Subject: Remote-controlled cargo carrier

Hello,

We build special vehicles in small series and sell them through dealers to rescue services and army units. Our dealers keep being asked for a wheeled, battery-powered cargo carrier, driven by remote control, that takes supplies over dangerous ground and brings a casualty back. Please design one for us. We expect to sell 150 a year.

It carries 300 kg on a level load area of at least 1.15 x 1.0 m. Two people load it by hand, so that area should lie no more than 650 mm above the ground. A field stretcher, 2.29 m long and 0.6 m wide, must slide on from either end, yet boxes must stay aboard on a slope. Empty, it may weigh 350 kg. With its aerials off it must fit a trailer bed 1.7 m long and 1.45 m wide.

It works outdoors in rain and mud, from -20 to 45 °C, and fords 300 mm of water; the electrics must be protected to IP67. We need at least 130 mm of ground clearance. Fully loaded, it should reach 8 km/h on firm level ground, climb a 20 degree slope and hold there, and turn round on the spot on a forest track. One charge should last three hours of mixed driving. The operator may be 1 km away in open country, by day or night.

Anyone standing beside it must be able to stop it, whatever its software is doing, to ISO 13849-1, PL d. If it breaks down, another vehicle must be able to tow it out.

Our dealers have hand tools and a small hoist. They must be able to change a failed drive without welding or machining.

Kind regards

**Design reasoning**

**What the slope and the turn demand**

1. **Design mass: 620 kg.** The empty budget is 280 kg, but my estimate piece by piece comes nearer 320 kg. I size for the heavier figure plus 300 kg of load: 620 x 9.81 = 6,080 N.

2. **Climb.** At 20 degrees, gravity takes 2,080 N and soft ground about 460 N (8% of the wheel load). With the centre of mass about 580 mm up and a 780 mm wheelbase, the rear wheels carry 0.5 + 580 x tan 20 / 780 = 77%. Each rear wheel then needs 2,540 x 0.77 / 2 x 0.26 = 254 N m.

3. **Turn on the spot.** At a friction of 0.7, scrubbing asks 0.7 x 6,080 x 0.39 / (2 x 1.07) x 0.26 = 202 N m a wheel, plus about 30 for rolling. A short wheelbase and a wide track (1,070 mm) keep this down.

**Four fixed wheels under a low deck**

4. **Skid steering.** A steered front axle at 35 degrees of lock still turns about a point 780 / tan 35 = 1,110 mm to the side, so it cannot turn on the spot. Four driven wheels can, with no steering joints in the mud.

5. **No springs but the tyres.** With 100 mm of wheel travel, a 520 mm tyre and a 25 mm frame tube would put the deck at 645 mm with no clearance left. Rigid axles allow 575 mm, with 30 mm between tyre and frame. The ride is harsher, which I accept at this speed.

6. **Drives inside the hull.** A gearmotor reaches 294 mm behind its mounting face, while the rim is 165 mm wide between its beads. In the wheel, the drive would stick out and stand in the water. Inside, two opposite drives set the hull's width: each reaches 343 mm in from the hull's outer face, so 800 mm leaves 114 mm between them. Moving one 100 mm inward frees it to lift out.

**A wheel drive that a dealer can change**

7. **Motor and ratio.** Each wheel has a 1.5 kW motor of 4.8 N m, twice that briefly, and a 40:1 reducer: 9.6 x 40 x 0.9 = 346 N m at peak, inside the reducer's 370. A 25:1 reducer would give 216 N m and fail the climb; 60:1 would give 6.5 km/h. At 4,000 rpm, 40:1 gives 9.8 km/h. The 8 N m brake holds 320 N m at the wheel; the slope asks 208.

8. **Axle.** The wheel's load stays off the reducer. Two 30207 tapered rollers, back to back, carry it. I allow 2 kN sideways at the ground: 520 N m over the 70 mm between the bearings' middles is 7.4 kN each. The weight on a rear wheel brings the outer one to about 10 kN, against a rating of about 50 kN. Even if all 520 N m reached the 34 mm waist, it would see 135 MPa. The 27 mm neck carries torque only, 90 MPa at 346 N m. Quenched and tempered 42CrMo4 bears both as steady loads, but fatigue isn't shown yet: at the 36 mm step beside the hub, 520 N m gives 114 MPa before the fillet and the hub's edge raise it. That section has to be worked out before release.

9. **Seat in a thin wall.** Six M10 bolts clamp the 2.5 mm hull side between the housing's flange and an 11.5 mm doubler, so the welded hull needs no machining. A rib above each axle and the floor below take the tilting moment off the wall.

10. **Joint to the drive.** A floating splined coupling passes torque only. Four M8 screws from outside hold the adapter and gearmotor, so the axle and its bearings stay in place when a drive comes out.

**Keeping 300 mm of water out**

11. **Hull.** Floor and both leaning end plates are one bent 2.5 mm S355 sheet, seam welded to two sides. Only the axles and the drain open below 300 mm; cassette seals, O-rings and bonded seals close the axles. At that depth the hull displaces about 106 kg and the tyres at most about 110 kg, less than the empty mass, so it stays on its wheels.

12. **Grounding.** Two runners under the battery leave 150 mm. The pack stands on 12 mm rubber pads over the runners, so elsewhere the floor can dent without touching it.

13. **Heat.** A sealed hull cannot breathe cooling air. Four fans circulate air over the motors and hull walls, and foam keeps that air off the battery.

**Stretcher in, boxes held**

14. **Drop gates.** A tube hoop at each end swings 108 degrees onto rests, which puts the top of its crossbar 7 mm below the deck. Between the pivot bolts' heads 790 mm stays clear. Lift-out bars would also clear the way, but get lost.

15. **Deck.** Six ribbed planks come from one extrusion die, about 1,180 m a year. The middle four are bonded to a 1 mm sheet as one sealed lid with 26 screws. The outer two rest on six folded outriggers.

**Power, stopping and cables**

16. **Battery.** 51.2 V x 100 Ah = 5.1 kWh. Three hours at 1.5 kW, plus about 0.12 kW for the 12 V units, take 4.9 kWh.

17. **Stopping.** Each corner has a stop button, three on masts and the front right one in the pod. The four feed a PL d safety relay. It cuts the contactor and motor torque, and sets the brakes. A socket in the rear plate releases the brakes for towing.

18. **Cables.** Looms pass the bulkheads in grommets. Antenna and pod leads leave through high glands, run in screwed-on guards and climb inside masts or a conduit, so none crosses the deck. Command and video each have a radio and a whip.

**Making 150 a year**

- Hull, brackets and trays: laser cutting and bending, which need no dies of their own.
- Frame, rails and posts: sawn box tube, welded in jigs. Steelwork is powder coated after welding, with seats and threads masked.
- Bearing housings, 600 a year: sand-cast ductile iron. From solid, a 27 kg blank would yield a part of about 3 kg.
- Axles, hubs and couplings: turned, with splines hobbed or broached; bearing seats are ground.
- Pod lid: printed in ASA, so that the satellite receiver sees through it.
- Bought: gearmotors, brakes, bearings, seals, wheels, battery, controllers, radios, cameras, switches, nets and straps.

**Assembly and service**

1. Weld and coat hull, frame and rails.
2. Build the axle units on the bench; bolt them in with their doublers.
3. Lower the gearmotors in, slide them outward and screw them fast; fit the hubs.
4. Fit resistors, controllers and panel units; plug the drives, then fit the trays and the other cables.
5. Clamp the battery in and connect it; fit lid, outer planks and guards.
6. Hang the gates; mount antennas and wheels; lace the nets on and pack the stretcher straps.

To change a drive: take wheel, lid and tray off and draw the hub off its taper with a puller; unplug the drive, remove four screws, move it inward and lift.

**Check against the brief**

- Payload 300 kg: to be tested.
- Load area: met, planks cover 1,316 x 1,144 mm with the outer corners cut; a full 1.15 x 1.0 m fits.
- Deck height: met, 575 mm of the 650 allowed.
- Stretcher: met, 790 mm clear for its 600 with both gates down. The whips stand upright in their tilting mounts: leaning back 55 degrees, they would reach 890 mm behind the frame on either side of the rear bearer, with their tips near the bearer's face. Upright, they catch more branches. With the gates down, only straps stop the stretcher sliding off on a slope, so four come with the vehicle, one for the lashing eye at each corner. Each is hitched round a pole on the far side of a foot, so that it cannot slip along; two hold the stretcher forward and two aft.
- Boxes held on a slope: to be tested; the side rails stand 180 mm above the deck, but boxes lower than about 160 mm could slip under the rails or gates, and a forgotten strap would let them fall. Cord nets therefore close the gaps: one along each side, laced to rail, posts and lashing eyes, and one at each gate, laced to its crossbar. The gate nets hook into cord loops round the feet of the gate posts, which the pivot bolts keep down; unhooked, they are drawn round the top tube of the dropped hoop and hooked into their own mesh, out of the stretcher's way. Left hanging from the crossbar, they would cover the cameras and lamps in the end plates. At 20 degrees the whole load presses with 300 x 9.81 x sin 20 = 1,010 N; a net that sags by a tenth of its span then pulls its edge cord with about 1.4 kN, so cords, hooks and loops are rated 5 kN.
- Empty mass: not shown yet. My estimate, about 320 kg, leaves only 30 kg below the limit of 350 and is 40 kg over my own budget; the sum must be firmed up, with cables, nets, straps and the larger battery in it, and the vehicle weighed.
- Trailer: met, 1,484 x 1,290 mm without whips, on a bed of 1,700 x 1,450.
- Clearance: met unladen, 150 mm under the runners; whether the laden tyres sink less than the 20 mm in hand is to be tested.
- Speed: met by calculation, 9.8 km/h against 8.
- Climb, hold and turn: torque met, at most 254 N m of the 346 available. The brakes do the holding, but climb and turn need more than the 170 N m that a drive gives continuously and the reducer's rated 230 N m, so the controllers watch winding temperature; how long a climb may last is to be tested. That guards the motors, not the gears: their life above 230 N m must be worked out with the maker, and a stronger reducer chosen if it is too short.
- Three hours: not met yet in frost or with an aged battery; by calculation, a new, warm one has only about 5% in hand. Frost or ageing takes more than that, so the battery needs more capacity; how much depends on whether the buyer wants the full three hours at -20 °C, which is still to be asked.
- Fording and IP67: to be tested.
- -20 to 45 °C: to be tested. I estimate the battery at 52 °C after three hot hours, close to its 55 °C charging limit. Sunshine on the deck isn't in that figure and must be added to the sum.
- Radio at 1 km, day and night: to be tested. The operator's control unit, with its screen and radios, isn't in the model yet and has to be chosen first.
- PL d: to be validated on the whole stop circuit. With three buttons, someone standing at the front left corner would have the nearest over a metre away, beyond reach. So that corner has a mast with a fourth, and the safety relay has four two-channel inputs.
- Towing: eyes and brake release are provided; to be tested.
- Drive change: met, with no welding or machining.

One more trade-off: with a full battery, the braking resistors shed only 1 kW, so a laden 20 degree descent slows to about 1,000 / (2,080 - 460) = 0.6 m/s.

The model below leaves out the nets and the stretcher straps, which are textile. No vehicle is delivered without them, because a box or a casualty that slides off can be hurt or hurt someone.

design.py (build123d, millimetres) builds the pieces and their assembly, and ends with product, the parts list, where each made piece names the folder of its shop programs. Its other words: bodies: what moves as one, the first standing still; joins: how the copies of a body hold; joints: a tree, each at 0 in the pose drawn; stops: copies that meet at the end of a range; couples: gears, screws, belts and cables; followers: pushed along until they touch; rolls: how it runs on the floor; cables: drawn only; order: each copy with the way it comes from, and how far; show: about six seconds of the product at work; along: threaded on before the wire is fixed; carries: the load of its use; yearly: how many are made in a year; spec: the ratings, loads, sizes and flows of such a product; drives: what moves each axis; tools: tool points with their payload; tolerances: datums, sizes and fits that matter, by piece. Part 1 of 4:

FILE: design.py
"""Four-wheel skid-steer unmanned cargo carrier: welded hull, four inboard wheel drives, ribbed deck, side rails and two drop gates.

x runs across the vehicle (+x is its left), the front points to -y, z is up.
"""
import math

from build123d import *


# ---------------------------------------------------------------- wheels
TYRE_D, TYRE_W, TREAD_DEPTH, TREAD_PITCHES = 520, 220, 12, 16
BEAD_D, BEAD_W = 254, 165  # 10 x 6.5 inch ATV rim
WHEELBASE, TRACK = 780, 1070
AXLE_Z = TYRE_D / 2
SIDES = (1, -1)  # left, right
ENDS = (-1, 1)  # front, rear
CORNERS = {"front left": (1, -1), "front right": (-1, -1), "rear right": (-1, 1), "rear left": (1, 1)}

# ---------------------------------------------------------------- hull
PLATE, THIN, RIB_T, LUG, THICK = 3, 2, 4, 6, 10  # sheet gauges
SKIN = 2.5  # belly and sides, of S355
EDGE_BREAK = 0.4  # on the cut edges of plates and planks that a hand meets; small pieces are tumbled
HULL_X, NOSE_Y, NOSE_LEAN = 400, 695, 25
FLOOR_Z, BELLY_BEND = 180, 4
HULL_TOP = 547
RIM_Z, INSIDE_X = HULL_TOP + PLATE, HULL_X - SKIN
RIM_Y = NOSE_Y + 2
OPENING_X, BAYS, OPENING_R = 345, ((-590, -310), (-270, 270), (310, 590)), 20
BULKHEAD_Y, LIMBER = 290, 20
GROMMET_HOLE, GROMMET_BORE = 50, 40
PHASE_WAY, SENSE_WAY, LOOM_WAY = (55, 335), (0, AXLE_Z), (345, 500)  # cable ways (x, z) through the bulkheads
LEAD_WAY, BRANCH_WAY = (190, 445), (85, 445)
AIR_HOLES = {-1: ((75, 460, 120), (230, 460, 120)), 1: ((0, 475, 100), (272, 445, 80))}  # (x, z, diameter), above the band that ties the axle ribs
FAN_X, FAN, FAN_T, FAN_HOLE, FAN_PITCH, FAN_PILOT = 180, 120, 25, 116, 105, 3.8  # one blows on each motor
FAN_SCREWS = [(side * FAN_PITCH / 2, end * FAN_PITCH / 2) for side in SIDES for end in ENDS]
PANEL_THREAD, STOP_THREAD, GLAND_THREAD, DRAIN_THREAD, PANEL_PLAY = 32, 22, 20, 16, 0.5
FLAT_SEAL_T, FLAT_SEAL_SET = 1.5, 1.2  # the seal under each unit, gland and plug, free and squeezed
CAMERA_AT, LAMP_AT = (0, 478), (335, 500)  # (x, z) on the end plates
OPTICS = [(end, *CAMERA_AT) for end in ENDS] + [(-1, side * LAMP_AT[0], LAMP_AT[1]) for side in SIDES]
WEDGE_D, WEDGE_WALL, WEDGE_LONG = 45, 6, 16  # mitred rings on both faces of the leaning plates set cameras and lamps level
RELEASE_AT, ISOLATOR_AT, CHARGE_AT, TOW_AT = (220, 480), (-174, 455), (100, 470), (0, 230)
GLAND_Y, GLAND_Z, GLAND_LANE = 640, 524, 3.2  # a rear mast's gland takes two cables, the pod's three and the front mast's one
BREATHER_AT = (180, 500)  # (x, z) on the front plate
RESISTOR_AT, RESISTOR_GLAND_AT = (209, 318), (340, 450)  # (x, z) on the rear plate, one each side
GUARD_X, GUARD_Y, GUARD_W, GUARD_H, GUARD_LONG = 469, 646, 60, 44, 134
GUARD_LIP, GUARD_SCREWS = (50, 54), [(side * 16, 43) for side in SIDES]  # from the guard's middle
SKID_X, SKID_W, SKID_H, SKID_Y, SKID_RAMP = 120, 60, 30, 320, 30  # two runners under the battery
DRAIN_AT, DRAIN_D, DRAIN_LONG = (-340, 490), 30, 8  # (x, y) under the floor, in the shelter of a wheel
TOW_BASE, TOW_OUT, TOW_R, TOW_HOLE, KNEE_LEG = 90, 30, 27, 30, 110
AXLE_RIB_Z, AXLE_RIB_W, AXLE_RIB_TIP, AXLE_RIB_FULL, BEAD_CLIP = 338, 55, 44, 180, 8
REAR_HOLES, REAR_GLANDS = (RELEASE_AT, ISOLATOR_AT, CHARGE_AT), [(side * RESISTOR_GLAND_AT[0], RESISTOR_GLAND_AT[1]) for side in SIDES]

# ---------------------------------------------------------------- axle unit, along the axle from the hull's outer face
DOUBLER, DOUBLER_R, DOUBLER_PLATE, FACING = (144, 150), 60, 12, 0.25  # between floor and axle rib, clear of their beads
DOUBLER_T = DOUBLER_PLATE - 2 * FACING
DOUBLER_SEAT = -SKIN - DOUBLER_T
SPIGOT_D, SPIGOT_END, SPIGOT_PLAY, SLIP = 90, -26, 0.09, 0.03  # H8/e7
FLANGE_D, FLANGE_T, HOUSING_D, HOUSING_END, BOLT_SEAL_T, BOLT_CIRCLE_R = 156, 10.5, 82, 155, 1.5, 60
HOUSING_BOLTS = [(BOLT_CIRCLE_R * math.cos(math.radians(a)), BOLT_CIRCLE_R * math.sin(math.radians(a))) for a in range(0, 360, 60)]  # six M10 into the doubler
DRIVE_SCREWS = [(BOLT_CIRCLE_R * math.cos(math.radians(a)), BOLT_CIRCLE_R * math.sin(math.radians(a))) for a in (30, 150, 210, 330)]  # four M8 from outside into the adapter
REDUCER_BOLTS = [(65 * math.cos(math.radians(a)), 65 * math.sin(math.radians(a))) for a in range(45, 360, 90)]  # four M8 on 130
DOWEL_AT, DOWEL_D, DOWEL_LONG, DOWEL_IN, DOWEL_SEAT, DOWEL_HOLE = (0, -BOLT_CIRCLE_R), 6, 16, 9, 5.98, 6.3
DOWEL_HOLES = [(0, end * BOLT_CIRCLE_R) for end in ENDS]  # the doubler fits either way round
ORING_D, ORING_CORD, ORING_GROOVE_W, ORING_GROOVE_DEEP = 135, 3, 4, 2.3  # in the flange's face, outside all the holes
BEARING_BORE, BEARING_D, BEARING_T, CUP_W, CONE_W = 35, 72, 18.25, 15, 17  # tapered roller bearing 30207
INNER_SHOULDER, OUTER_SHOULDER, SHOULDER_D, RELIEF_D = 64, 115, 64, 73
CUP_SEAT_D = BEARING_D - 0.025  # N7
SEAL_SEAT_D, SEAL_AT, SEAL_W = 45, 139, 12  # cassette seal 45 x 72 x 12
SPLINE_MODULE, SPLINE_TEETH, SPLINE_ANGLE, SPLINE_SHIFT = 1.25, 24, 20, 0.6  # involute spline NF E 22-141 32 x 24 x 1.25, on the axle and on the reducer's shaft
SPLINE_TIP, SPLINE_ROOT, SPLINE_BORE, SPLINE_MAJOR, SPLINE_PLAY = 31.75, 28.4, 29.5, 32.4, 0.2
AXLE_START, SPLINE_END, NECK_D, NECK_RAMP, LOCK_THREAD_AT, WAIST_D = -10, 19, 27, 4, 31, 34
LOCK_RELIEF, RELIEF_W, RELIEF_DEPTH, FINE_PITCH = 46, 3, 1.2, 1.5
LOCKNUT_D, LOCKNUT_T, LOCKNUT_FACE_D, LOCKNUT_SLOT = 52, 8, 44, (2, 5)  # KM 7
TAB_WASHER_D, TAB_WASHER_T, TAB_R, TAB_W, TAB_FLOOR = 57, 1.25, 15, 6, 14.5  # MB 7, and the axle's slot for its inner tab
TAB_SLOT = (LOCK_THREAD_AT - 4, LOCK_RELIEF)  # the centres of its ends
TAB_WASHER_AT = INNER_SHOULDER - BEARING_T
SPACER_D, SPACER_WALL, SPACER_AT = 42.4, 3.2, INNER_SHOULDER - BEARING_T + CONE_W
SPACER_LONG = OUTER_SHOULDER + BEARING_T - CONE_W - SPACER_AT
HUB_AT = HOUSING_END + 2  # the hub's flange shields the seal from grass
HUB_D, HUB_T, PILOT_D, HUB_LONG, HUB_WASHER_T, TAPER_D, TAPER = 132, 10, 60, 41, 6, 36, 1 / 10
NUT_THREAD, NUT_THREAD_AT, AXLE_END = 20, HUB_AT + HUB_LONG - 2, 232
WHEEL_STUDS = [(55 * math.cos(math.radians(a)), 55 * math.sin(math.radians(a))) for a in range(45, 360, 90)]  # 4 x 110 ATV pattern
STUD_D, STUD_LONG, DISC_T = 10, 30, 4
KEY_W, KEY_H, KEY_LONG, KEY_FLOOR, KEYWAY_TOP = 10, 8, 32, 12, 20.3  # DIN 6885 A
KEY_SEAT_W, KEY_AT = KEY_W - 0.03, (HUB_AT + NUT_THREAD_AT) / 2  # P9
REDUCER_PILOT_D, REDUCER_FLANGE_T, REDUCER_SHOULDER, REDUCER_SHAFT_END = 100, 10, 6, 37
ADAPTER_D, ADAPTER_NOSE_D, ADAPTER_LONG, ADAPTER_FLANGE, ADAPTER_SEAT, TAP_DEEP, DRILL_DEEP = 146, 136, 35, 23, 12, 18, 21
REDUCER_FACE = DOUBLER_SEAT - ADAPTER_LONG
COUPLING_D, COUPLING_FLOAT = 42, 0.5
COUPLING_AT = REDUCER_FACE + REDUCER_SHOULDER + COUPLING_FLOAT
COUPLING_LONG = LOCK_THREAD_AT - COUPLING_FLOAT - COUPLING_AT
REDUCER_BACK, MOTOR_BACK, BRAKE_BACK, ENCODER_BACK, RATIO = -110, -232, -270, -290, 40  # from the reducer's face
MOTOR_SCREWS = [(65 * math.cos(math.radians(22.5 + a)), 65 * math.sin(math.radians(22.5 + a))) for a in range(0, 360, 90)]
BRAKE_SCREWS = [(46 * math.cos(math.radians(a)), 46 * math.sin(math.radians(a))) for a in range(60, 360, 120)]
ENCODER_SCREWS, MOTOR_EAR_T, MOTOR_SHAFT_D, MOTOR_SHAFT_END, BRAKE_HUB = [(0, 22), (0, -22)], 8, 19, -84, 22
WHEEL_MID = TRACK / 2 - HULL_X

# ---------------------------------------------------------------- deck, frame and rails
DECK_Z, WALL, TUBE_R = 575, 2, 3
FRAME_W, FRAME_H, FRAME_X, FRAME_Y, FRAME_CORNER_Y = 40, 25, 596, 682, 611
RETURN_ANGLE = 35
SIDE_MITRE, END_MITRE = (90 - RETURN_ANGLE) / 2, RETURN_ANGLE / 2
FRAME_RETURN = (FRAME_Y - FRAME_CORNER_Y) / math.sin(math.radians(RETURN_ANGLE))
FRAME_END_X = FRAME_X - FRAME_RETURN * math.cos(math.radians(RETURN_ANGLE))
RAIL, RAIL_X, RAIL_CORNER_Y, POST_H, POST_Y = 25, 590, 608, 155, 592
RAIL_TOP = DECK_Z + POST_H + RAIL
GATE_POST, GATE_POST_X, GATE_POST_H = 40, 471, 182
RAIL_RETURN = (RAIL_X - GATE_POST_X - GATE_POST / 2) / math.cos(math.radians(RETURN_ANGLE))
LEAD_HOLE, RAIL_HOLE_AT, VENT_HOLE, VENT_AT = 14, 88, 4, 12  # cable and drain holes
FRAME_HOLE = Vector(FRAME_X - RAIL_X, RAIL_CORNER_Y - FRAME_CORNER_Y).rotate(Axis.Z, -RETURN_ANGLE) + Vector(RAIL_HOLE_AT, 0)  # plumb under the rail's hole
CONDUIT_D, CONDUIT_BORE, CONDUIT_SEAT, CONDUIT_Z, CONDUIT_LANE, BUSH_LONG = 13, 10, 13.3, 544, 2.4, 36
MAST_D, MAST_AT, MAST_H = 40, 86, POST_H - THIN
STOP_Z, BOSS_D, BOSS_EARS, BOSS_FACE, BOSS_BORE = 650, 30, 14, 28, 20.5  # a stop button faces outward on each mast, aft or forward
STOP_DEPTH, STOP_THREAD_LONG, POD_STOP_Y = 20, 9, 18  # the front right one is in the pod's outer wall, within the frame's outline
STOP_GUARD, STOP_GUARD_R, STOP_GUARD_DOWN = (52, 62), 16, 30  # it reaches 10 beyond the button
EYE_D, EYE_HOLE, EYE_FLAT = 56, 34, 26
EYES = ((-POST_Y, 1), (0, -1), (POST_Y, -1))  # post, and the side of it on which the lashing eye stands
NUT_FLANGE, NUT_SPACER, NUT_BODY = 2, 4, 9  # closed-end rivet nuts M6, with a flat head and with a spacer head
HATCH_X, HATCH_Y, HATCH_R, HATCH_T, GASKET_T, GASKET_W = 383, 658, 12, 1, 6, 16
HATCH_Z = RIM_Z + NUT_SPACER
PLANK_Z = HATCH_Z + HATCH_T
PLANK_W, PLANK_H, PLANK_PITCH, PLANK_WALL = 189, DECK_Z - PLANK_Z, 191, 2
RIBS, RIB_PITCH, RIB_W, RIB_H = 6, 32, 7, 1.5
RIB_NOSE = RIB_H + EDGE_BREAK  # the chamfer of a cut edge runs on up through the ribs
LEG_X, FOOT_X, PLANK_SCREW_X, PLANK_SCREW_Y, ACCESS_HOLE = 74, 52, 62, 625, 12
DECK_X, EDGE_X, WING_X = (k * PLANK_PITCH for k in (0.5, 1.5, 2.5))
WING_CORNER_Y = 598
HATCH_SCREW_X, HATCH_SCREW_YS = 370, [k * 280 for k in range(-2, 3)]
HATCH_SCREWS = [(side * HATCH_SCREW_X, y) for side in SIDES for y in HATCH_SCREW_YS]
PLANK_SCREWS = [(x + side * PLANK_SCREW_X, end * PLANK_SCREW_Y) for x in (-EDGE_X, -DECK_X, DECK_X, EDGE_X) for side in SIDES for end in ENDS]
HAND_SLOT, HAND_SLOTS = (120, 38), [(LEG_X / 2, end * 300) for end in ENDS]
OUTRIGGER_YS, OUTRIGGER_WEB, OUTRIGGER_FLANGE = (-580, 0, 580), 20, 36
OUTRIGGER_LONG, OUTRIGGER_TOP_LONG, OUTRIGGER_DEEP, OUTRIGGER_TIP, BEND_RELIEF = 210, 156, 54, 20, 8
HORN_X, HORN_H = FRAME_X - FRAME_W / 2 - HULL_X, 12  # the web's horn stands against the frame's inner face
OUTRIGGER_SLOTS = [WING_X - HULL_X + side * PLANK_SCREW_X for side in SIDES]
SLOT_TRAVEL, ACCESS_SLOT_W = 8, 14  # the outriggers' slots run across the vehicle and the wing planks' along it
KNEE_TOP, KNEE_FOOT = 80, 10
M5_HOLE, M6_HOLE, M8_HOLE, M10_HOLE, CLINCH_M5, CLINCH_M3 = 5.5, 6.6, 9, 11, 6.4, 4.2
M6_WASHER_T, M8_WASHER_T, M12_WASHER_T = 1.6, 1.6, 2.5

# ---------------------------------------------------------------- gates
HOOP_D, HOOP_X, HOOP_BEND, GATE_Y, HOOP_TOP, CROSSBAR_Z = 30, 430, 45, 686, 878, 752
PIVOT_Z, HEEL, LATCH_Z, GATE_SWING = 600, 17, 695, 108
COPE_SET = 7.5  # the ears of a coped tube end this far from the axis of the tube that it meets
BOLT_HOLE, SLEEVE_HOLE, SLEEVE_D, SLEEVE_LONG, SLEEVE_EDGE = 12.25, 20, 19.9, GATE_POST, 0.5
PIVOT_BOLT_LONG, LATCH_BOLT_LONG, BOLT_THREAD, WAVE_GAP = 110, 70, 30, 0.7  # ISO 4014 M12; the nuts set the friction of gates and latches
SHIMS = 2  # nylon washers between gate and post; one more or less takes up what the welded frame strays
PIVOT_SLEEVE_X = GATE_POST_X - GATE_POST / 2 - SHIMS * M12_WASHER_T
LATCH_T, LATCH_BOSS, LATCH_W, LATCH_ARM, LATCH_GRIP, LATCH_TOOTH, LATCH_SWING = THICK, 32, 24, 56, 50, 23, 90
LATCH_STOP, LATCH_STOP_GAP = (14, 18), 1
DETENT_AT, DETENT_HOLE, PLUNGER_D, PLUNGER_LONG, BALL_D = 13, 2.6, 6, 14, 3.5  # as far beside the latch's bolt as above it
BALL_SINK = BALL_D / 2 - math.sqrt(BALL_D ** 2 - DETENT_HOLE ** 2) / 2
REST_OUT, REST_TIP = 40, 8
STOP_TAB, STOP_TAB_Z = (30, 70), 705

# ---------------------------------------------------------------- pod and antennas
POD, POD_AT, POD_CAMERA_Z, POD_PLATE_RIM = (80, 100, 97), (-535, -630), 44, 3
POD_Z = RAIL_TOP + LUG
CAP_T, CAP_SKIRT, CAP_WALL, CAP_PLAY, CAP_SCREW_DOWN, CAP_PILOT, CAP_SCREW_HOLE = 4, 14, 3, 0.3, 8, 2.8, 4
ANTENNA_PLATE, ANTENNA_PLATE_R = (53, 90), 10
ANTENNA_SCREWS = [(side * 19, end * 33) for side in SIDES for end in ENDS]
ANTENNA_FLANGE_T, ANTENNA_BALL, ANTENNA_SOCKET, ANTENNA_LEAN, ANTENNA_SPLAY, WHIP_LONG = 7, (0, 14, 18), 42, 0, 2, 1080  # the whips stand upright, clear of a stretcher's bearers; the splay keeps their plates off the gate posts

# ---------------------------------------------------------------- battery and electrics
BATTERY, PAD_T, PAD, TIE_PAD_T = (500, 380, 240), 12, (SKID_W, 330), 5  # the pads lie over the runners, and the floor is free to dent 12 elsewhere
CARRIER, CARRIER_H, CARRIER_CORNER, CARRIER_WINDOW = (508, 388), 30, 12, (440, 340)
BATTERY_Z = FLOOR_Z + SKIN + PAD_T
BATTERY_POCKET, POCKET_DOWN = (120, 30), 45
JACKET_T, JACKET_FOOT, JACKET_GAP, TERMINAL_NOTCH, DATA_HOLE = 12, 20, 34, (32, 84), 24  # foam from above the carrier's lips to beside the tie bar
TIE_Z = BATTERY_Z + BATTERY[2] + TIE_PAD_T - 0.2  # two nuts draw the bar into its pad
TIE_W, TIE_H, TIE_LONG, TIE_HOLE, TIE_HOLES, TIE_PITCH, TIE_PAD = 60, 20, 470, 28, 5, 70, (50, 360)
BRACKET_W, BRACKET_OUT, BRACKET_DOWN, BRACKET_HOLE_AT = 30, 87, 35, 72
TIE_ROD_Y, TIE_ROD_LONG, TIE_LUG, TIE_LUG_R = 217, 275, (40, 30), 5
TRAY, TRAY_LIP, TRAY_Y, TRAY_Z, MOUNT_H = (680, 240), 15, 432, 400, 15
TRAY_MOUNTS = [(side * (INSIDE_X - BRACKET_HOLE_AT), end * 100) for side in SIDES for end in ENDS]
BRACKET_Z = TRAY_Z - THIN - MOUNT_H - NUT_FLANGE
SPREADER, SPREADER_R, SPREADER_Z, COLLAR_SINK = (260, 170), 10, 310, 16
SPREADER_STUDS = [(side * 116, end * 70) for side in SIDES for end in ENDS]
CONTROLLER, EAR, EAR_T = (190, 130, 42), 14, 4
CONTROLLER_SCREWS = [(side * 80, end * (CONTROLLER[1] + EAR) / 2) for side in SIDES for end in ENDS]
BILGE_AT = (325, -215)
RESISTOR, RESISTOR_LUG = (300, 200, 72), 24
RESISTOR_STUDS = [(side * (RESISTOR[0] + RESISTOR_LUG) / 2, end * 76) for side in SIDES for end in ENDS]
BOARD, BOARD_T, BOARD_R, BOARD_AT, BOARD_HOLE, STANDOFF = (200, 80), 1.6, 3, (200, 0), 3.2, 10
BOARD_SCREWS = [(x, end * 35) for x in (-95, -22, 32, 95) for end in ENDS]  # the middle pairs are off centre, so the board fits one way round
BOARD_PLUGS = {"supply": (-30, 0), "interlock": (0, 32), "safety": (-35.5, 32), "coil": (16, 32), "can": (46, 32), "radio": (63, 32), "bilge": (80, 32),
               "computer": (16, -32), "right lamp": (60, -32), "left lamp": (78, -32), "left enable": (-50, 32), "right enable": (-66, 32), "precharge": (-82, 32),
               "release": (-90, -7), "brake contact": (-65, -13), **{f"{corner} brake": (-38 - 14 * k, -30) for k, corner in enumerate(CORNERS)}}

# Units on the trays: end, place on the tray, body, and sockets as (place, the way that the cable leaves, diameter).
UP, DOWN, FORE, AFT, LEFT, RIGHT = (0, 0, 1), (0, 0, -1), (0, -1, 0), (0, 1, 0), (1, 0, 0), (-1, 0, 0)
BRANCHES = {f"{column} {row}": ((x, -36, z), FORE, 11) for column, x in (("left", 8), ("right", -8)) for row, z in (("low", 37), ("high", 53))}
UNITS = {
    "Main fuse": (1, (-LEAD_WAY[0], -47), (40, 100, 32), {"in": ((0, -56, 45), FORE, 15), "out": ((0, 56, 45), AFT, 15), "charge": ((0, 0, 38), UP, 10)}),
    "Shunt": (1, (LEAD_WAY[0], -47), (40, 100, 32), {"in": ((0, -56, 45), FORE, 15), "out": ((0, 56, 45), AFT, 15), "data": ((13, -56, 26), FORE, 8)}),
    "Contactor": (1, (-BRANCH_WAY[0], 62), (56, 56, 68), {"in": ((-30, 0, 58), RIGHT, 15), "out": ((0, -34, 45), FORE, 15), "coil": ((14, 14, 74), UP, 8), "feed": ((-14, 14, 74), UP, 10),
                                                          "mirror": ((-14, -14, 74), UP, 8)}),
    "Branch fuse block": (1, (-BRANCH_WAY[0], -72), (70, 60, 62), {"in": ((0, 36, 45), AFT, 15), "precharge": ((20, 10, 68), UP, 8), **BRANCHES}),
    "Minus block": (1, (BRANCH_WAY[0], -72), (70, 60, 62), {"in": ((0, 36, 45), AFT, 15), "feed": ((-20, 10, 68), UP, 8), "charge": ((20, 10, 68), UP, 10), **BRANCHES}),
    "Auxiliary fuse block": (1, (10, 75), (50, 50, 40), {"in": ((-14, 12, 46), UP, 10), "converter": ((-14, -12, 46), UP, 8), "precharge": ((14, -12, 46), UP, 8)}),
    "Charge relay": (1, (110, 90), (40, 36, 40), {"in": ((-11, -9, 46), UP, 10), "out": ((-11, 9, 46), UP, 10), "coil": ((11, 0, 46), UP, 8)}),
    "Precharge relay": (1, (0, -5), (30, 30, 34), {"in": ((8, 8, 40), UP, 6), "out": ((8, -8, 40), UP, 6), "coil": ((-8, 0, 40), UP, 8)}),
    "Precharge resistor": (1, (0, -75), (16, 50, 16), {"in": ((0, 18, 22), UP, 6), "out": ((0, -18, 22), UP, 6)}),
    "Command radio": (1, (280, 20), (56, 110, 30), {"data": ((0, -35, 36), UP, 10), "coax": ((0, 61, 20), AFT, 10)}),
    "Video radio": (1, (-280, 20), (56, 110, 30), {"data": ((0, -35, 36), UP, 10), "coax": ((0, 61, 20), AFT, 10)}),
    "Converter": (-1, (-220, 0), (100, 80, 36), {"plus": ((-30, 28, 42), UP, 8), "minus": ((-12, 28, 42), UP, 8), "out": ((30, -28, 42), UP, 10),
                                                "computer": ((30, 28, 42), UP, 10)}),
    "Computer": (-1, (-20, 0), (150, 110, 44), {"board": ((55, -42, 50), UP, 10), "front camera": ((20, -42, 50), UP, 10), "pod": ((-62, -42, 50), UP, 10),
                                               "supply": ((-40, -42, 50), UP, 10), "video": ((-55, 42, 50), UP, 10), "rear camera": ((-25, 42, 50), UP, 10),
                                               "receiver": ((-12, -42, 50), UP, 8)}),
    "Safety relay": (-1, (180, 85), (100, 45, 26), {"corner stop": ((44, 0, 32), UP, 10), **{name: ((30 * k - 30, y, 32), UP, 10) for y, row in ((-12, ("brakes", "board", "front stop")), (12, ("mirror", "right stop", "left stop")))
                                                    for k, name in enumerate(row)}}),
}
CONTROLLER_SOCKETS = {
    **{f"{name} {way}": ((way * (CONTROLLER[0] / 2 + 6), y, 24), (way, 0, 0), d) for way in SIDES for name, y, d in (("phases", PHASE_WAY[1] - SPREADER_Z, 26), ("encoder", -8, 12), ("fan", -28, 8))},
    **{f"top {x}": ((x, CONTROLLER[1] / 2 + 6, 26), AFT, 11) for x in range(-64, 65, 16)}}
BATTERY_SOCKETS = {"plus": ((-LEAD_WAY[0], 170, LEAD_WAY[1] - BATTERY_Z), AFT, 15), "minus": ((LEAD_WAY[0], 170, LEAD_WAY[1] - BATTERY_Z), AFT, 15),
                   "data in": ((-225, -120, BATTERY[2] + 6), UP, 10), "data out": ((225, -120, BATTERY[2] + 6), UP, 8)}
DRIVE_SOCKETS = {"phases": ((PHASE_WAY[1] - AXLE_Z, 0, -165), DOWN, 26), "brake": ((8, 60, -262), DOWN, 10), "encoder": ((-9, 0, ENCODER_BACK - 4), DOWN, 10)}  # all face the middle of the hull
FAN_SOCKET, RESISTOR_SOCKET = ((FAN / 2 + 2, 0, 16), LEFT, 6), ((0, -RESISTOR[1] / 2 - 6, 52), FORE, 11)
ISOLATOR_SOCKETS = {"in": ((-16, 0, -62), (0, 0, -1), 15), "out": ((16, 0, -62), (0, 0, -1), 15)}
PANEL_DEPTH, PANEL_THREAD_LONG, OPTIC_DEPTH, OPTIC_THREAD_LONG = 40, 15, 52, 44  # behind the head: sockets; cameras and lamps


# ================================================================ helpers
def tan(degrees):
    return math.tan(math.radians(degrees))


def sin(degrees):
    return math.sin(math.radians(degrees))


def cos(degrees):
    return math.cos(math.radians(degrees))


def outline(corners, plane=Plane.XY):
    """A sketch through corners (u, v), or (u, v, radius) where one is rounded."""
    with BuildSketch(plane) as sketch:
        Polygon(*[corner[:2] for corner in corners], align=None)
        for u, v, radius in (corner for corner in corners if len(corner) == 3):
            fillet(sketch.vertices().sort_by_distance((u, v, 0))[0], radius)
    return sketch.sketch


def section(corners):
    """The half section (radius, z) of a round piece."""
    return outline(corners, Plane.XZ)


def rectangle(size, radius=0, plane=Plane.XY):
    with BuildSketch(plane) as sketch:
        RectangleRounded(*size[:2], radius) if radius else Rectangle(*size[:2])
    return sketch.sketch


def circles(d, places=((0, 0),), plane=Plane.XY):
    with BuildSketch(plane) as sketch:
        with Locations(*places):
            Circle(d / 2)
    return sketch.sketch


def hexagon(across_flats, plane=Plane.XY):
    with BuildSketch(plane) as sketch:
        RegularPolygon(across_flats / 2, 6, major_radius=False)
    return sketch.sketch


def level(z):
    return Plane.XY.offset(z)


def box_section(width, height, plane):
    with BuildSketch(plane) as sketch:
        RectangleRounded(width, height, TUBE_R)
        RectangleRounded(width - 2 * WALL, height - 2 * WALL, TUBE_R - WALL, mode=Mode.SUBTRACT)
    return sketch.sketch


def round_section(d, plane):
    with BuildSketch(plane) as sketch:
        Circle(d / 2)
        Circle(d / 2 - WALL, mode=Mode.SUBTRACT)
    return sketch.sketch


def channel_section(width, height, plane):
    """A channel bent from thin sheet, its back on v = 0."""
    a, b = width / 2, width / 2 - THIN
    return outline([(-a, height), (-a, 0, 2 * THIN), (a, 0, 2 * THIN), (a, height), (b, height), (b, THIN, THIN), (-b, THIN, THIN), (-b, height)], plane)


def key_slot(at, width=KEY_SEAT_W, long=KEY_LONG, floor=KEY_FLOOR):
    """A key's outline on the floor of its seat, which faces +x."""
    with BuildSketch(Plane((floor, 0, at), x_dir=UP, z_dir=LEFT)) as sketch:
        SlotOverall(long, width)
    return sketch.sketch


def slot(size, places=((0, 0),), plane=Plane.XY, rotation=90):
    """Round-ended slots (long, wide) that lie along y, or at that angle from x."""
    with BuildSketch(plane) as sketch:
        with Locations(*places):
            SlotOverall(*size, rotation=rotation)
    return sketch.sketch


def spline_flank(d, play):
    """Half the angle that a spline's tooth takes up at this diameter."""
    pitch_d, tooth = SPLINE_MODULE * SPLINE_TEETH, SPLINE_MODULE * (math.pi / 2 + 2 * SPLINE_SHIFT * tan(SPLINE_ANGLE)) + play
    pressure = math.degrees(math.acos(pitch_d * cos(SPLINE_ANGLE) / d))
    return math.degrees(tooth / pitch_d + tan(SPLINE_ANGLE) - tan(pressure)) - SPLINE_ANGLE + pressure


def spline_points(inner, outer, play=0):
    """Round an involute spline: the start and the middle of each flank, tip and root."""
    pitch, sizes = 360 / SPLINE_TEETH, (inner, (inner + outer) / 2, outer)
    tooth = [(d, -spline_flank(d, play)) for d in sizes] + [(outer, 0)] + [(d, spline_flank(d, play)) for d in reversed(sizes)] + [(inner, pitch / 2)]
    return [(d / 2 * cos(a + k * pitch), d / 2 * sin(a + k * pitch)) for k in range(SPLINE_TEETH) for d, a in tooth]


def spline_section(inner, outer, play=0, plane=Plane.XY):
    points = spline_points(inner, outer, play)
    with BuildSketch(plane) as sketch:
        with BuildLine():
            for arc in zip(points[::2], points[1::2], points[2::2] + points[:1]):
                ThreePointArc(*arc)
        make_face()
    return sketch.sketch


def spline_gaps(z):
    """What the hob takes from a shaft."""
    return circles(COUPLING_D, plane=level(z)) - spline_section(SPLINE_ROOT, SPLINE_MAJOR, plane=level(z))


def keyway():
    return outline([(0, -KEY_W / 2), (KEYWAY_TOP, -KEY_W / 2), (KEYWAY_TOP, KEY_W / 2), (0, KEY_W / 2)])


def frame(origin, z_dir=UP, x_dir=None):
    return Plane(origin, x_dir=x_dir or (AFT if abs(Vector(z_dir).X) > 0.9 else LEFT), z_dir=z_dir).location


def nose_y(z):
    """How far the outer face of an end plate stands from the middle, at that height."""
    return NOSE_Y - (HULL_TOP - z) * tan(NOSE_LEAN)


def inner_nose_y(z):
    return nose_y(z) - SKIN / cos(NOSE_LEAN)


def on_nose(end, x, z):
    """A place on the front or rear plate, its z pointing out of the hull."""
    return frame((x, end * nose_y(z), z), (0, end * cos(NOSE_LEAN), -sin(NOSE_LEAN)))


def through_nose(end, x, z):
    """A place on the front or rear plate, its z level and outward, its x up."""
    return frame((x, end * nose_y(z), z), (0, end, 0), UP)


def on_return(side, end, corner_x, corner_y, along, z):
    """A place on a slanted corner tube: x runs toward the gate, y outward."""
    way = Vector(-side * cos(RETURN_ANGLE), end * sin(RETURN_ANGLE), 0)
    return frame(Vector(side * corner_x, end * corner_y, z) + way * along, (0, 0, -side * end), way)


def rail_hole(side, end, z):
    return on_return(side, end, RAIL_X, RAIL_CORNER_Y, RAIL_HOLE_AT, z).position


def on_mast(side, end, z):
    return on_return(side, end, FRAME_X, FRAME_CORNER_Y, MAST_AT, z)


# ================================================================ hull
BELLY_EDGE_Z = HULL_TOP - SKIN * sin(NOSE_LEAN)
GROMMET_WAYS = {-1: [SENSE_WAY] + [(side * x, z) for x, z in (PHASE_WAY, LOOM_WAY) for side in SIDES]}
GROMMET_WAYS[1] = GROMMET_WAYS[-1] + [(side * x, z) for x, z in (LEAD_WAY, BRANCH_WAY) for side in SIDES]
WEDGE_BORE = WEDGE_D - 2 * WEDGE_WALL
OPTIC_SLOT, OPTIC_SLOT_DROP = (WEDGE_BORE / cos(NOSE_LEAN) + SKIN * tan(NOSE_LEAN), WEDGE_BORE), SKIN / 2 * sin(NOSE_LEAN)  # passes a level barrel


def make_hull_belly():
    """Front plate, floor and rear plate, bent from one sheet."""
    top, knee = nose_y(BELLY_EDGE_Z), nose_y(FLOOR_Z)
    inner_top, inner_knee = top - SKIN * cos(NOSE_LEAN), inner_nose_y(FLOOR_Z + SKIN)
    half = [(knee, FLOOR_Z, BELLY_BEND + SKIN), (top, BELLY_EDGE_Z), (inner_top, HULL_TOP), (inner_knee, FLOOR_Z + SKIN, BELLY_BEND)]
    with BuildPart() as belly:
        extrude(outline(half + [(-y, *rest) for y, *rest in reversed(half)], Plane.YZ), INSIDE_X, both=True)
        for thread, places in ((PANEL_THREAD, REAR_HOLES), (GLAND_THREAD, REAR_GLANDS)):
            for at in places:
                extrude(circles(thread + PANEL_PLAY, plane=Plane(on_nose(1, *at))), 2 * SKIN, both=True, mode=Mode.SUBTRACT)
        for end, x, z in OPTICS:
            extrude(slot(OPTIC_SLOT, plane=Plane(on_nose(end, x, z - OPTIC_SLOT_DROP))), 2 * SKIN, both=True, mode=Mode.SUBTRACT)
        extrude(circles(DRAIN_THREAD + PANEL_PLAY, [DRAIN_AT], level(FLOOR_Z)), SKIN, mode=Mode.SUBTRACT)
        extrude(circles(GLAND_THREAD + PANEL_PLAY, plane=Plane(on_nose(-1, *BREATHER_AT))), 2 * SKIN, both=True, mode=Mode.SUBTRACT)
    return belly.part


def make_hull_side():
    """Its outer face is z = SKIN."""
    knee, radius = nose_y(FLOOR_Z), BELLY_BEND + SKIN
    with BuildPart() as side:
        extrude(outline([(-NOSE_Y, HULL_TOP), (-knee, FLOOR_Z, radius), (knee, FLOOR_Z, radius), (NOSE_Y, HULL_TOP)]), SKIN)
        chamfer(side.edges().group_by(Axis.Z)[-1], EDGE_BREAK)
        for end in ENDS:
            for d, places in ((SPIGOT_D + PANEL_PLAY, [(0, 0)]), (M10_HOLE, HOUSING_BOLTS), (M8_HOLE, DRIVE_SCREWS)):
                extrude(circles(d, [(end * WHEELBASE / 2 + along, AXLE_Z + up) for up, along in places]), SKIN, mode=Mode.SUBTRACT)
            extrude(circles(GLAND_THREAD + PANEL_PLAY, [(end * GLAND_Y, GLAND_Z)]), SKIN, mode=Mode.SUBTRACT)
    return side.part


def bay_openings(bays=BAYS):
    with BuildSketch() as sketch:
        for start, stop in bays:
            with Locations((0, (start + stop) / 2)):
                RectangleRounded(2 * OPENING_X, stop - start, OPENING_R)
    return sketch.sketch


def make_hull_top():
    """The land on which the hatch seals, with an opening over each bay."""
    with BuildPart() as top:
        extrude(rectangle((2 * HULL_X, 2 * RIM_Y), PLATE), PLATE)
        extrude(bay_openings(), PLATE, mode=Mode.SUBTRACT)
        chamfer(top.edges().filter_by(Plane.XY), EDGE_BREAK)
        extrude(circles(NUT_BODY, HATCH_SCREWS + PLANK_SCREWS), PLATE, mode=Mode.SUBTRACT)
    return top.part


def bulkhead(end):
    floor = FLOOR_Z + SKIN
    half = [(INSIDE_X - LIMBER, floor), (INSIDE_X, floor + LIMBER), (INSIDE_X, HULL_TOP)]  # the cut corners let bilge water pass
    with BuildPart() as wall:
        extrude(outline(half + [(-x, z) for x, z in reversed(half)]), THIN)
        extrude(circles(GROMMET_HOLE, GROMMET_WAYS[end]), THIN, mode=Mode.SUBTRACT)
        for x, z, d in (*AIR_HOLES[end], (FAN_X, AXLE_Z, FAN_HOLE)):
            extrude(circles(d, [(side * x, z) for side in SIDES]), THIN, mode=Mode.SUBTRACT)
        extrude(circles(M5_HOLE, [(side * FAN_X + x, AXLE_Z + z) for side in SIDES for x, z in FAN_SCREWS]), THIN, mode=Mode.SUBTRACT)
    return wall.part


def make_front_bulkhead():
    return bulkhead(-1)


def make_rear_bulkhead():
    return bulkhead(1)


def make_axle_doubler():
    """A nut plate inside the hull. It slips onto the housing's spigot, and six bolts clamp the wall flat between it and the flange, so nothing is machined on the welded hull."""
    with BuildPart() as doubler:
        extrude(rectangle(DOUBLER, DOUBLER_R), DOUBLER_T)
        extrude(circles(SPIGOT_D), DOUBLER_T, mode=Mode.SUBTRACT)
        chamfer(doubler.edges().filter_by(GeomType.CIRCLE).filter_by(lambda e: abs(e.radius - SPIGOT_D / 2) < 0.1).sort_by(Axis.Z)[-1], LEAD_IN)  # leads the spigot in
        for d, places in ((10, HOUSING_BOLTS), (M8_HOLE, DRIVE_SCREWS), (DOWEL_HOLE, DOWEL_HOLES)):
            extrude(circles(d, places), DOUBLER_T, mode=Mode.SUBTRACT)
    return doubler.part


SKID_HEEL = SKID_Y + 2 * THIN  # where the runner's underside turns up
SKID_RAMP_TOP = SKID_H - THIN * cos(SKID_RAMP)


def skid_cheek(end):
    """Corners (y, z) of a runner's flange beyond the end of its bend."""
    relief, tip = 3 * THIN, SKID_H - THIN
    return [(end * y, z) for y, z in ((SKID_Y, relief), (SKID_HEEL + relief / tan(SKID_RAMP), relief), (SKID_HEEL + tip / tan(SKID_RAMP), tip),
                                      (SKID_HEEL + tip / tan(SKID_RAMP), SKID_H))]


SKID_EDGES = [(side * x, side * way) for side in SIDES for x, way in ((SKID_W / 2 - 2 * THIN, -1), (SKID_W / 2 - THIN, 1), (SKID_W / 2, -1))]  # along a ramp: x, and where the metal lies


def make_skid_runner():
    """Welded under the floor by both flanges, with a ramp at each end; the gaps beside the ramps drain it. The laden vehicle resting on one lifts the floor 4.5 mm, and 8 mm at 2 g."""
    tip = SKID_HEEL + SKID_RAMP_TOP / tan(SKID_RAMP)
    half = [(SKID_HEEL, 0, 2 * THIN), (tip, SKID_RAMP_TOP), (tip - THIN * sin(SKID_RAMP), SKID_H), (SKID_HEEL - THIN * tan(SKID_RAMP / 2), THIN, THIN)]
    with BuildPart() as runner:
        extrude(channel_section(SKID_W, SKID_H, Plane.XZ), SKID_Y, both=True)
        extrude(outline(half + [(-y, *rest) for y, *rest in reversed(half)], Plane.YZ), SKID_W / 2 - 2 * THIN, both=True)
        for side in SIDES:
            extrude(outline(skid_cheek(1) + skid_cheek(-1)[::-1], Plane.YZ.offset(side * (SKID_W - THIN) / 2)), THIN / 2, both=True)
        for end in ENDS:  # the cut edges of ramp and flanges lie in one plane, and are broken
            slope = Plane((0, end * SKID_HEEL, 0), x_dir=(end, 0, 0), z_dir=(0, end * cos(SKID_RAMP), sin(SKID_RAMP)))
            for x, way in SKID_EDGES:
                extrude(outline([(x, 0), (x + way * EDGE_BREAK, 0), (x, -EDGE_BREAK)], slope), SKID_H / sin(SKID_RAMP), both=True, mode=Mode.SUBTRACT)
    return runner.part


def make_wedge_ring():
    """Its mitre lies on a leaning end plate, and its square face stands upright."""
    with BuildPart() as wedge:
        extrude(circles(WEDGE_D), WEDGE_LONG, both=True)
        extrude(circles(WEDGE_BORE), WEDGE_LONG, both=True, mode=Mode.SUBTRACT)
        split(bisect_by=Plane((0, 0, 0), z_dir=(-sin(NOSE_LEAN), 0, cos(NOSE_LEAN))))
    return wedge.part


def make_cable_guard():
    """A channel that keeps stones and brush from a gland and its cables. Its lip is screwed under the frame once the gland is tight."""
    a, (lip_long, lip_out), tangent = GUARD_W / 2, GUARD_LIP, GUARD_H - 2 * THIN
    lip = [(a - THIN, tangent - THIN), (a, tangent - THIN), (a, GUARD_H - THIN, THIN), (lip_out, GUARD_H - THIN), (lip_out, GUARD_H), (a - THIN, GUARD_H, 2 * THIN)]
    with BuildPart() as guard:
        extrude(channel_section(GUARD_W, tangent - THIN, Plane.YZ), GUARD_LONG / 2, both=True)
        extrude(outline(lip, Plane.YZ), lip_long / 2, both=True)
        extrude(circles(M6_HOLE + 0.4, GUARD_SCREWS, level(GUARD_H)), -THIN, mode=Mode.SUBTRACT)
    return guard.part


def make_axle_rib():
    """Lies behind the top edge of the housing's flange from the bulkhead to the end plate; with the floor it takes the wheel's tilting moment off the thin side plate."""
    long, clip = inner_nose_y(AXLE_RIB_Z) - BULKHEAD_Y - THIN / 2, BEAD_CLIP
    with BuildPart() as rib:
        extrude(outline([(clip, 0), (long - clip, 0), (long, clip), (long, AXLE_RIB_TIP), (AXLE_RIB_FULL, AXLE_RIB_W), (0, AXLE_RIB_W), (0, clip)]), RIB_T)
    return rib.part


def make_tow_knee():
    """Stands behind a tow eye and leads its pull into the floor; its origin lies in the corner of floor and end plate."""
    def up_the_plate(along, off=0):
        return along * sin(NOSE_LEAN) - off * cos(NOSE_LEAN), along * cos(NOSE_LEAN) + off * sin(NOSE_LEAN)

    with BuildPart() as knee:
        extrude(outline([(-KNEE_LEG, 0), (-BEAD_CLIP, 0), up_the_plate(BEAD_CLIP), up_the_plate(KNEE_LEG), up_the_plate(KNEE_LEG, BEAD_CLIP), (-KNEE_LEG, BEAD_CLIP)]), RIB_T)
    return knee.part


def make_tow_eye():
    with BuildPart() as eye:
        with BuildSketch():
            Polygon((-TOW_BASE / 2, 0), (TOW_BASE / 2, 0), (TOW_R, TOW_OUT), (-TOW_R, TOW_OUT), align=None)
            with Locations((0, TOW_OUT)):
                Circle(TOW_R)
                Circle(TOW_HOLE / 2, mode=Mode.SUBTRACT)
        extrude(amount=THICK)
    return eye.part


DRAIN_SECTION = [(DRAIN_THREAD / 2, 0), (DRAIN_D / 2, 0), (DRAIN_D / 2, DRAIN_LONG - 1), (DRAIN_D / 2 - 1, DRAIN_LONG), (DRAIN_THREAD / 2, DRAIN_LONG)]


def make_drain_boss():
    with BuildPart() as boss:
        revolve(section(DRAIN_SECTION), Axis.Z)
    return boss.part


def make_shelf_bracket():
    """Carries a tray mount; its back lies on x = 0 and its top on z = 0."""
    side_view = [(0, -BRACKET_DOWN), (PLATE, -BRACKET_DOWN), (PLATE, -PLATE, PLATE), (BRACKET_OUT, -PLATE), (BRACKET_OUT, 0), (0, 0, 2 * PLATE)]
    with BuildPart() as bracket:
        extrude(outline(side_view, Plane.XZ), BRACKET_W / 2, both=True)
        extrude(circles(NUT_BODY, [(BRACKET_HOLE_AT, 0)]), -PLATE, mode=Mode.SUBTRACT)
    return bracket.part


def make_battery_carrier():
    long, wide = CARRIER
    with BuildPart() as carrier:
        extrude(channel_section(long, CARRIER_H, Plane.XZ), wide / 2 - CARRIER_CORNER, both=True)
        extrude(channel_section(wide, CARRIER_H, Plane.YZ), long / 2 - CARRIER_CORNER, both=True)
        extrude(rectangle(CARRIER_WINDOW, OPENING_R), THIN, mode=Mode.SUBTRACT)
    return carrier.part


def make_battery_pad():
    with BuildPart() as pad:
        extrude(rectangle(PAD, 5), PAD_T)
    return pad.part


TIE_LIGHTENING = [(0, (k - (TIE_HOLES - 1) / 2) * TIE_PITCH) for k in range(TIE_HOLES)]
TIE_RODS = [(0, end * TIE_ROD_Y) for end in ENDS]


def make_tie_bar():
    with BuildPart() as bar:
        extrude(channel_section(TIE_W, TIE_H, Plane.XZ), TIE_LONG / 2, both=True)
        extrude(circles(TIE_HOLE, TIE_LIGHTENING), THIN, mode=Mode.SUBTRACT)
        extrude(circles(M8_HOLE, TIE_RODS), THIN, mode=Mode.SUBTRACT)
    return bar.part


def make_tie_lug():
    with BuildPart() as lug:
        extrude(rectangle(TIE_LUG, TIE_LUG_R), THICK)
        extrude(circles(8), THICK, mode=Mode.SUBTRACT)
    return lug.part


def make_tie_pad():
    with BuildPart() as pad:
        extrude(rectangle(TIE_PAD, 5), TIE_PAD_T)
    return pad.part


JACKET_H = BATTERY[2] - JACKET_FOOT


def make_jacket_side():
    """Closed-cell foam keeps the drives' warm air off the battery; its bare base sheds its own heat to the floor."""
    with BuildPart() as panel:
        extrude(rectangle((BATTERY[0] + 2 * JACKET_T, JACKET_H)), JACKET_T)
    return panel.part


def make_jacket_end():
    """With a window over the carrying pocket."""
    with BuildPart() as panel:
        extrude(rectangle((BATTERY[1], JACKET_H)), JACKET_T)
        extrude(slot([size + 4 for size in BATTERY_POCKET], [(0, JACKET_H / 2 - POCKET_DOWN)], rotation=0), JACKET_T, mode=Mode.SUBTRACT)
    return panel.part


def make_jacket_top():
    """Half the top, with a notch for a terminal and a hole for a data plug; the other half is the same piece turned over."""
    x, y, (wide, deep) = BATTERY[0] / 2 + JACKET_T, BATTERY[1] / 2 + JACKET_T, TERMINAL_NOTCH
    notch = [(LEAD_WAY[0] + wide / 2, y), (LEAD_WAY[0] + wide / 2, y - deep, JACKET_T), (LEAD_WAY[0] - wide / 2, y - deep, JACKET_T), (LEAD_WAY[0] - wide / 2, y)]
    with BuildPart() as panel:
        extrude(outline([(JACKET_GAP, -y), (x, -y), (x, y), *notch, (JACKET_GAP, y)]), JACKET_T)
        extrude(circles(DATA_HOLE, [BATTERY_SOCKETS["data out"][0][:2]]), JACKET_T, mode=Mode.SUBTRACT)
    return panel.part


def unit_screws(name):
    """The two screws of a unit, on its tray."""
    _, (x, y), size, _ = UNITS[name]
    return [(x + side * (size[0] + EAR) / 2, y) for side in SIDES]


TRAY_NUTS = {end: [at for name in UNITS if UNITS[name][0] == end for at in unit_screws(name)] for end in ENDS}
TRAY_STANDOFFS = [(BOARD_AT[0] + x, BOARD_AT[1] + y) for x, y in BOARD_SCREWS]


def tray_holes(end):
    return [(M6_HOLE, TRAY_MOUNTS), (CLINCH_M5, TRAY_NUTS[end])] + [(CLINCH_M3, TRAY_STANDOFFS)] * (end < 0)


def tray(end):
    with BuildPart() as shelf:
        extrude(channel_section(TRAY[1], TRAY_LIP, Plane.YZ), TRAY[0] / 2, both=True)
        for d, places in tray_holes(end):
            extrude(circles(d, places), THIN, mode=Mode.SUBTRACT)
    return shelf.part


def make_control_tray():
    return tray(-1)


def make_power_tray():
    return tray(1)


def make_heat_spreader():
    with BuildPart() as spreader:
        extrude(rectangle(SPREADER, SPREADER_R), THICK)
        with Locations(*[Pos(x, y) * Rot(180, 0, 0) for x, y in SPREADER_STUDS]):
            CounterSinkHole(M8_HOLE / 2, COLLAR_SINK / 2, counter_sink_angle=90)  # clears the stud's weld collar
        extrude(circles(5, CONTROLLER_SCREWS), THICK, mode=Mode.SUBTRACT)
    return spreader.part


def make_vehicle_board():
    with BuildPart() as board:
        extrude(rectangle(BOARD, BOARD_R), BOARD_T)
        extrude(circles(BOARD_HOLE, BOARD_SCREWS), BOARD_T, mode=Mode.SUBTRACT)
    return board.part


# ================================================================ axle unit
LEAD_IN = 1
SPIGOT_R = (SPIGOT_D - SPIGOT_PLAY) / 2
HOUSING_INBOARD = [(SPIGOT_R - LEAD_IN, SPIGOT_END), (SPIGOT_R, SPIGOT_END + LEAD_IN), (SPIGOT_R, 0), (FLANGE_D / 2 - LEAD_IN, 0), (FLANGE_D / 2, LEAD_IN)]
HOUSING_FILLET = 4
HOUSING_OUTBOARD = [(FLANGE_D / 2, FLANGE_T - LEAD_IN), (FLANGE_D / 2 - LEAD_IN, FLANGE_T), (HOUSING_D / 2, FLANGE_T, HOUSING_FILLET),
                    (HOUSING_D / 2, HOUSING_END - LEAD_IN), (HOUSING_D / 2 - LEAD_IN, HOUSING_END)]
HOUSING_OUTER_BORE = [(CUP_SEAT_D / 2 + LEAD_IN, HOUSING_END), (CUP_SEAT_D / 2, HOUSING_END - LEAD_IN), (CUP_SEAT_D / 2, OUTER_SHOULDER), (SHOULDER_D / 2, OUTER_SHOULDER)]
HOUSING_INNER_BORE = [(SHOULDER_D / 2, INNER_SHOULDER), (CUP_SEAT_D / 2, INNER_SHOULDER), (CUP_SEAT_D / 2, INNER_SHOULDER - CUP_W - 1),
                      (RELIEF_D / 2, INNER_SHOULDER - CUP_W - 3), (RELIEF_D / 2, SPIGOT_END + LEAD_IN), (RELIEF_D / 2 + LEAD_IN, SPIGOT_END)]

def make_bearing_housing():
    with BuildPart() as housing:
        revolve(section(HOUSING_INBOARD + HOUSING_OUTBOARD + HOUSING_OUTER_BORE + HOUSING_INNER_BORE), Axis.Z)
        inner, outer = ORING_D / 2, ORING_D / 2 + ORING_GROOVE_W
        revolve(section([(inner, 0), (outer, 0), (outer, ORING_GROOVE_DEEP), (inner, ORING_GROOVE_DEEP)]), Axis.Z, mode=Mode.SUBTRACT)
        extrude(circles(M10_HOLE, HOUSING_BOLTS), FLANGE_T, mode=Mode.SUBTRACT)
        extrude(circles(M8_HOLE, DRIVE_SCREWS), FLANGE_T, mode=Mode.SUBTRACT)
    return housing.part


def taper_r(from_hub_back):
    return (TAPER_D - TAPER * from_hub_back) / 2


INNER_JOURNAL_D, OUTER_JOURNAL_D = BEARING_BORE, BEARING_BORE + 0.015  # the outer cone is tight (m5); the locknut clamps the inner one against the spacer
AXLE_SHOULDER, AXLE_FILLET, TAPER_END_R = OUTER_SHOULDER + BEARING_T, 1.5, taper_r(NUT_THREAD_AT - LEAD_IN - HUB_AT)
AXLE_STUB = [(SPLINE_TIP / 2 - LEAD_IN, AXLE_START), (SPLINE_TIP / 2, AXLE_START + LEAD_IN)]
AXLE_NECK = [(SPLINE_TIP / 2, SPLINE_END - NECK_RAMP), (NECK_D / 2, SPLINE_END), (NECK_D / 2, LOCK_THREAD_AT, AXLE_FILLET)]  # the hob runs out here
AXLE_JOURNALS = [(BEARING_BORE / 2 - LEAD_IN, LOCK_THREAD_AT), (INNER_JOURNAL_D / 2, LOCK_THREAD_AT + LEAD_IN), (INNER_JOURNAL_D / 2, INNER_SHOULDER),
                 (WAIST_D / 2, INNER_SHOULDER + 2), (WAIST_D / 2, OUTER_SHOULDER - 2), (OUTER_JOURNAL_D / 2, OUTER_SHOULDER), (OUTER_JOURNAL_D / 2, AXLE_SHOULDER),
                 (SEAL_SEAT_D / 2 - LEAD_IN, AXLE_SHOULDER), (SEAL_SEAT_D / 2, AXLE_SHOULDER + 3)]
AXLE_OUTBOARD = [(SEAL_SEAT_D / 2, HOUSING_END - 0.5), (SEAL_SEAT_D / 2 - 0.5, HOUSING_END), (TAPER_D / 2, HOUSING_END, AXLE_FILLET), (TAPER_D / 2, HUB_AT),
                 (TAPER_END_R, NUT_THREAD_AT - LEAD_IN), (TAPER_END_R - LEAD_IN, NUT_THREAD_AT), (NUT_THREAD / 2, NUT_THREAD_AT),
                 (NUT_THREAD / 2, AXLE_END - 1.2), (NUT_THREAD / 2 - 1.2, AXLE_END)]
AXLE_RELIEFS = ((BEARING_BORE, LOCK_RELIEF), (NUT_THREAD, NUT_THREAD_AT))


def make_axle():
    with BuildPart() as axle:
        revolve(section([(0, AXLE_START), *AXLE_STUB, *AXLE_NECK, *AXLE_JOURNALS, *AXLE_OUTBOARD, (0, AXLE_END)]), Axis.Z)
        for thread, at in AXLE_RELIEFS:
            root = thread / 2 - RELIEF_DEPTH
            revolve(section([(root, at), (thread, at), (thread, at + RELIEF_W), (root, at + RELIEF_W)]), Axis.Z, mode=Mode.SUBTRACT)
        extrude(spline_gaps(AXLE_START), SPLINE_END - AXLE_START, dir=UP, mode=Mode.SUBTRACT)
        extrude(key_slot(KEY_AT), KEY_H, mode=Mode.SUBTRACT)
        extrude(key_slot(sum(TAB_SLOT) / 2, TAB_W, TAB_SLOT[1] - TAB_SLOT[0] + TAB_W, TAB_FLOOR), KEY_H, mode=Mode.SUBTRACT)
    return axle.part


def make_bearing_spacer():
    """Stands between the cones, so that the locknut is tightened to 120 N m and no cone creeps. It is ground to suit its unit, for 0.02 to 0.08 of end play."""
    with BuildPart() as spacer:
        extrude(circles(SPACER_D), SPACER_LONG)
        extrude(circles(SPACER_D - 2 * SPACER_WALL), SPACER_LONG, mode=Mode.SUBTRACT)
    return spacer.part


HUB_FILLET = 0.8
HUB_BACK = [(HUB_D / 2 - LEAD_IN, 0), (HUB_D / 2, LEAD_IN)]
HUB_FRONT = [(HUB_D / 2, HUB_T - LEAD_IN), (HUB_D / 2 - LEAD_IN, HUB_T), (PILOT_D / 2, HUB_T, HUB_FILLET), (PILOT_D / 2, HUB_LONG - LEAD_IN), (PILOT_D / 2 - LEAD_IN, HUB_LONG)]
HUB_BORE = [(taper_r(HUB_LONG), HUB_LONG), (taper_r(LEAD_IN), LEAD_IN), (TAPER_D / 2 + LEAD_IN, 0)]


def make_wheel_hub():
    """Its nut, tightened to 200 N m, draws it onto the axle's 1:10 taper, which then holds 720 N m by friction; the key only backs that up.

    Both tapers are turned to Ra 0.8 and blued against a gauge to 80% contact.
    """
    with BuildPart() as hub:
        revolve(section(HUB_BACK + HUB_FRONT + HUB_BORE), Axis.Z)
        extrude(keyway(), HUB_LONG, mode=Mode.SUBTRACT)
        extrude(circles(STUD_D, WHEEL_STUDS), HUB_T, mode=Mode.SUBTRACT)
    return hub.part


COUPLING_OUTSIDE = [(COUPLING_D / 2 - LEAD_IN, 0), (COUPLING_D / 2, LEAD_IN), (COUPLING_D / 2, COUPLING_LONG - LEAD_IN), (COUPLING_D / 2 - LEAD_IN, COUPLING_LONG)]
COUPLING_BORE = [(SPLINE_BORE / 2 + LEAD_IN, COUPLING_LONG), (SPLINE_BORE / 2, COUPLING_LONG - LEAD_IN), (SPLINE_BORE / 2, LEAD_IN), (SPLINE_BORE / 2 + LEAD_IN, 0)]


def make_coupling():
    """Floats in grease on both splines, between the shoulders of the two shafts; the play of its flanks takes up 0.22 mm of offset between them, and the fits allow 0.17."""
    with BuildPart() as coupling:
        revolve(section(COUPLING_OUTSIDE + COUPLING_BORE), Axis.Z)
        extrude(spline_section(SPLINE_BORE - 0.5, SPLINE_MAJOR, SPLINE_PLAY), COUPLING_LONG, dir=UP, mode=Mode.SUBTRACT)
    return coupling.part


ADAPTER_BACK = [(ADAPTER_D / 2 - LEAD_IN, 0), (ADAPTER_D / 2, LEAD_IN), (ADAPTER_D / 2, ADAPTER_FLANGE)]
ADAPTER_NOSE = [(ADAPTER_NOSE_D / 2, ADAPTER_FLANGE + 5), (ADAPTER_NOSE_D / 2, ADAPTER_LONG - LEAD_IN), (ADAPTER_NOSE_D / 2 - LEAD_IN, ADAPTER_LONG)]
ADAPTER_BORE = [(SPIGOT_D / 2 + LEAD_IN, ADAPTER_LONG), (SPIGOT_D / 2, ADAPTER_LONG - LEAD_IN), (SPIGOT_D / 2, ADAPTER_LONG - ADAPTER_SEAT),
                (REDUCER_PILOT_D / 2, ADAPTER_LONG - ADAPTER_SEAT - 5), (REDUCER_PILOT_D / 2, LEAD_IN), (REDUCER_PILOT_D / 2 + LEAD_IN, 0)]
M8_TAP_DRILL = 6.8
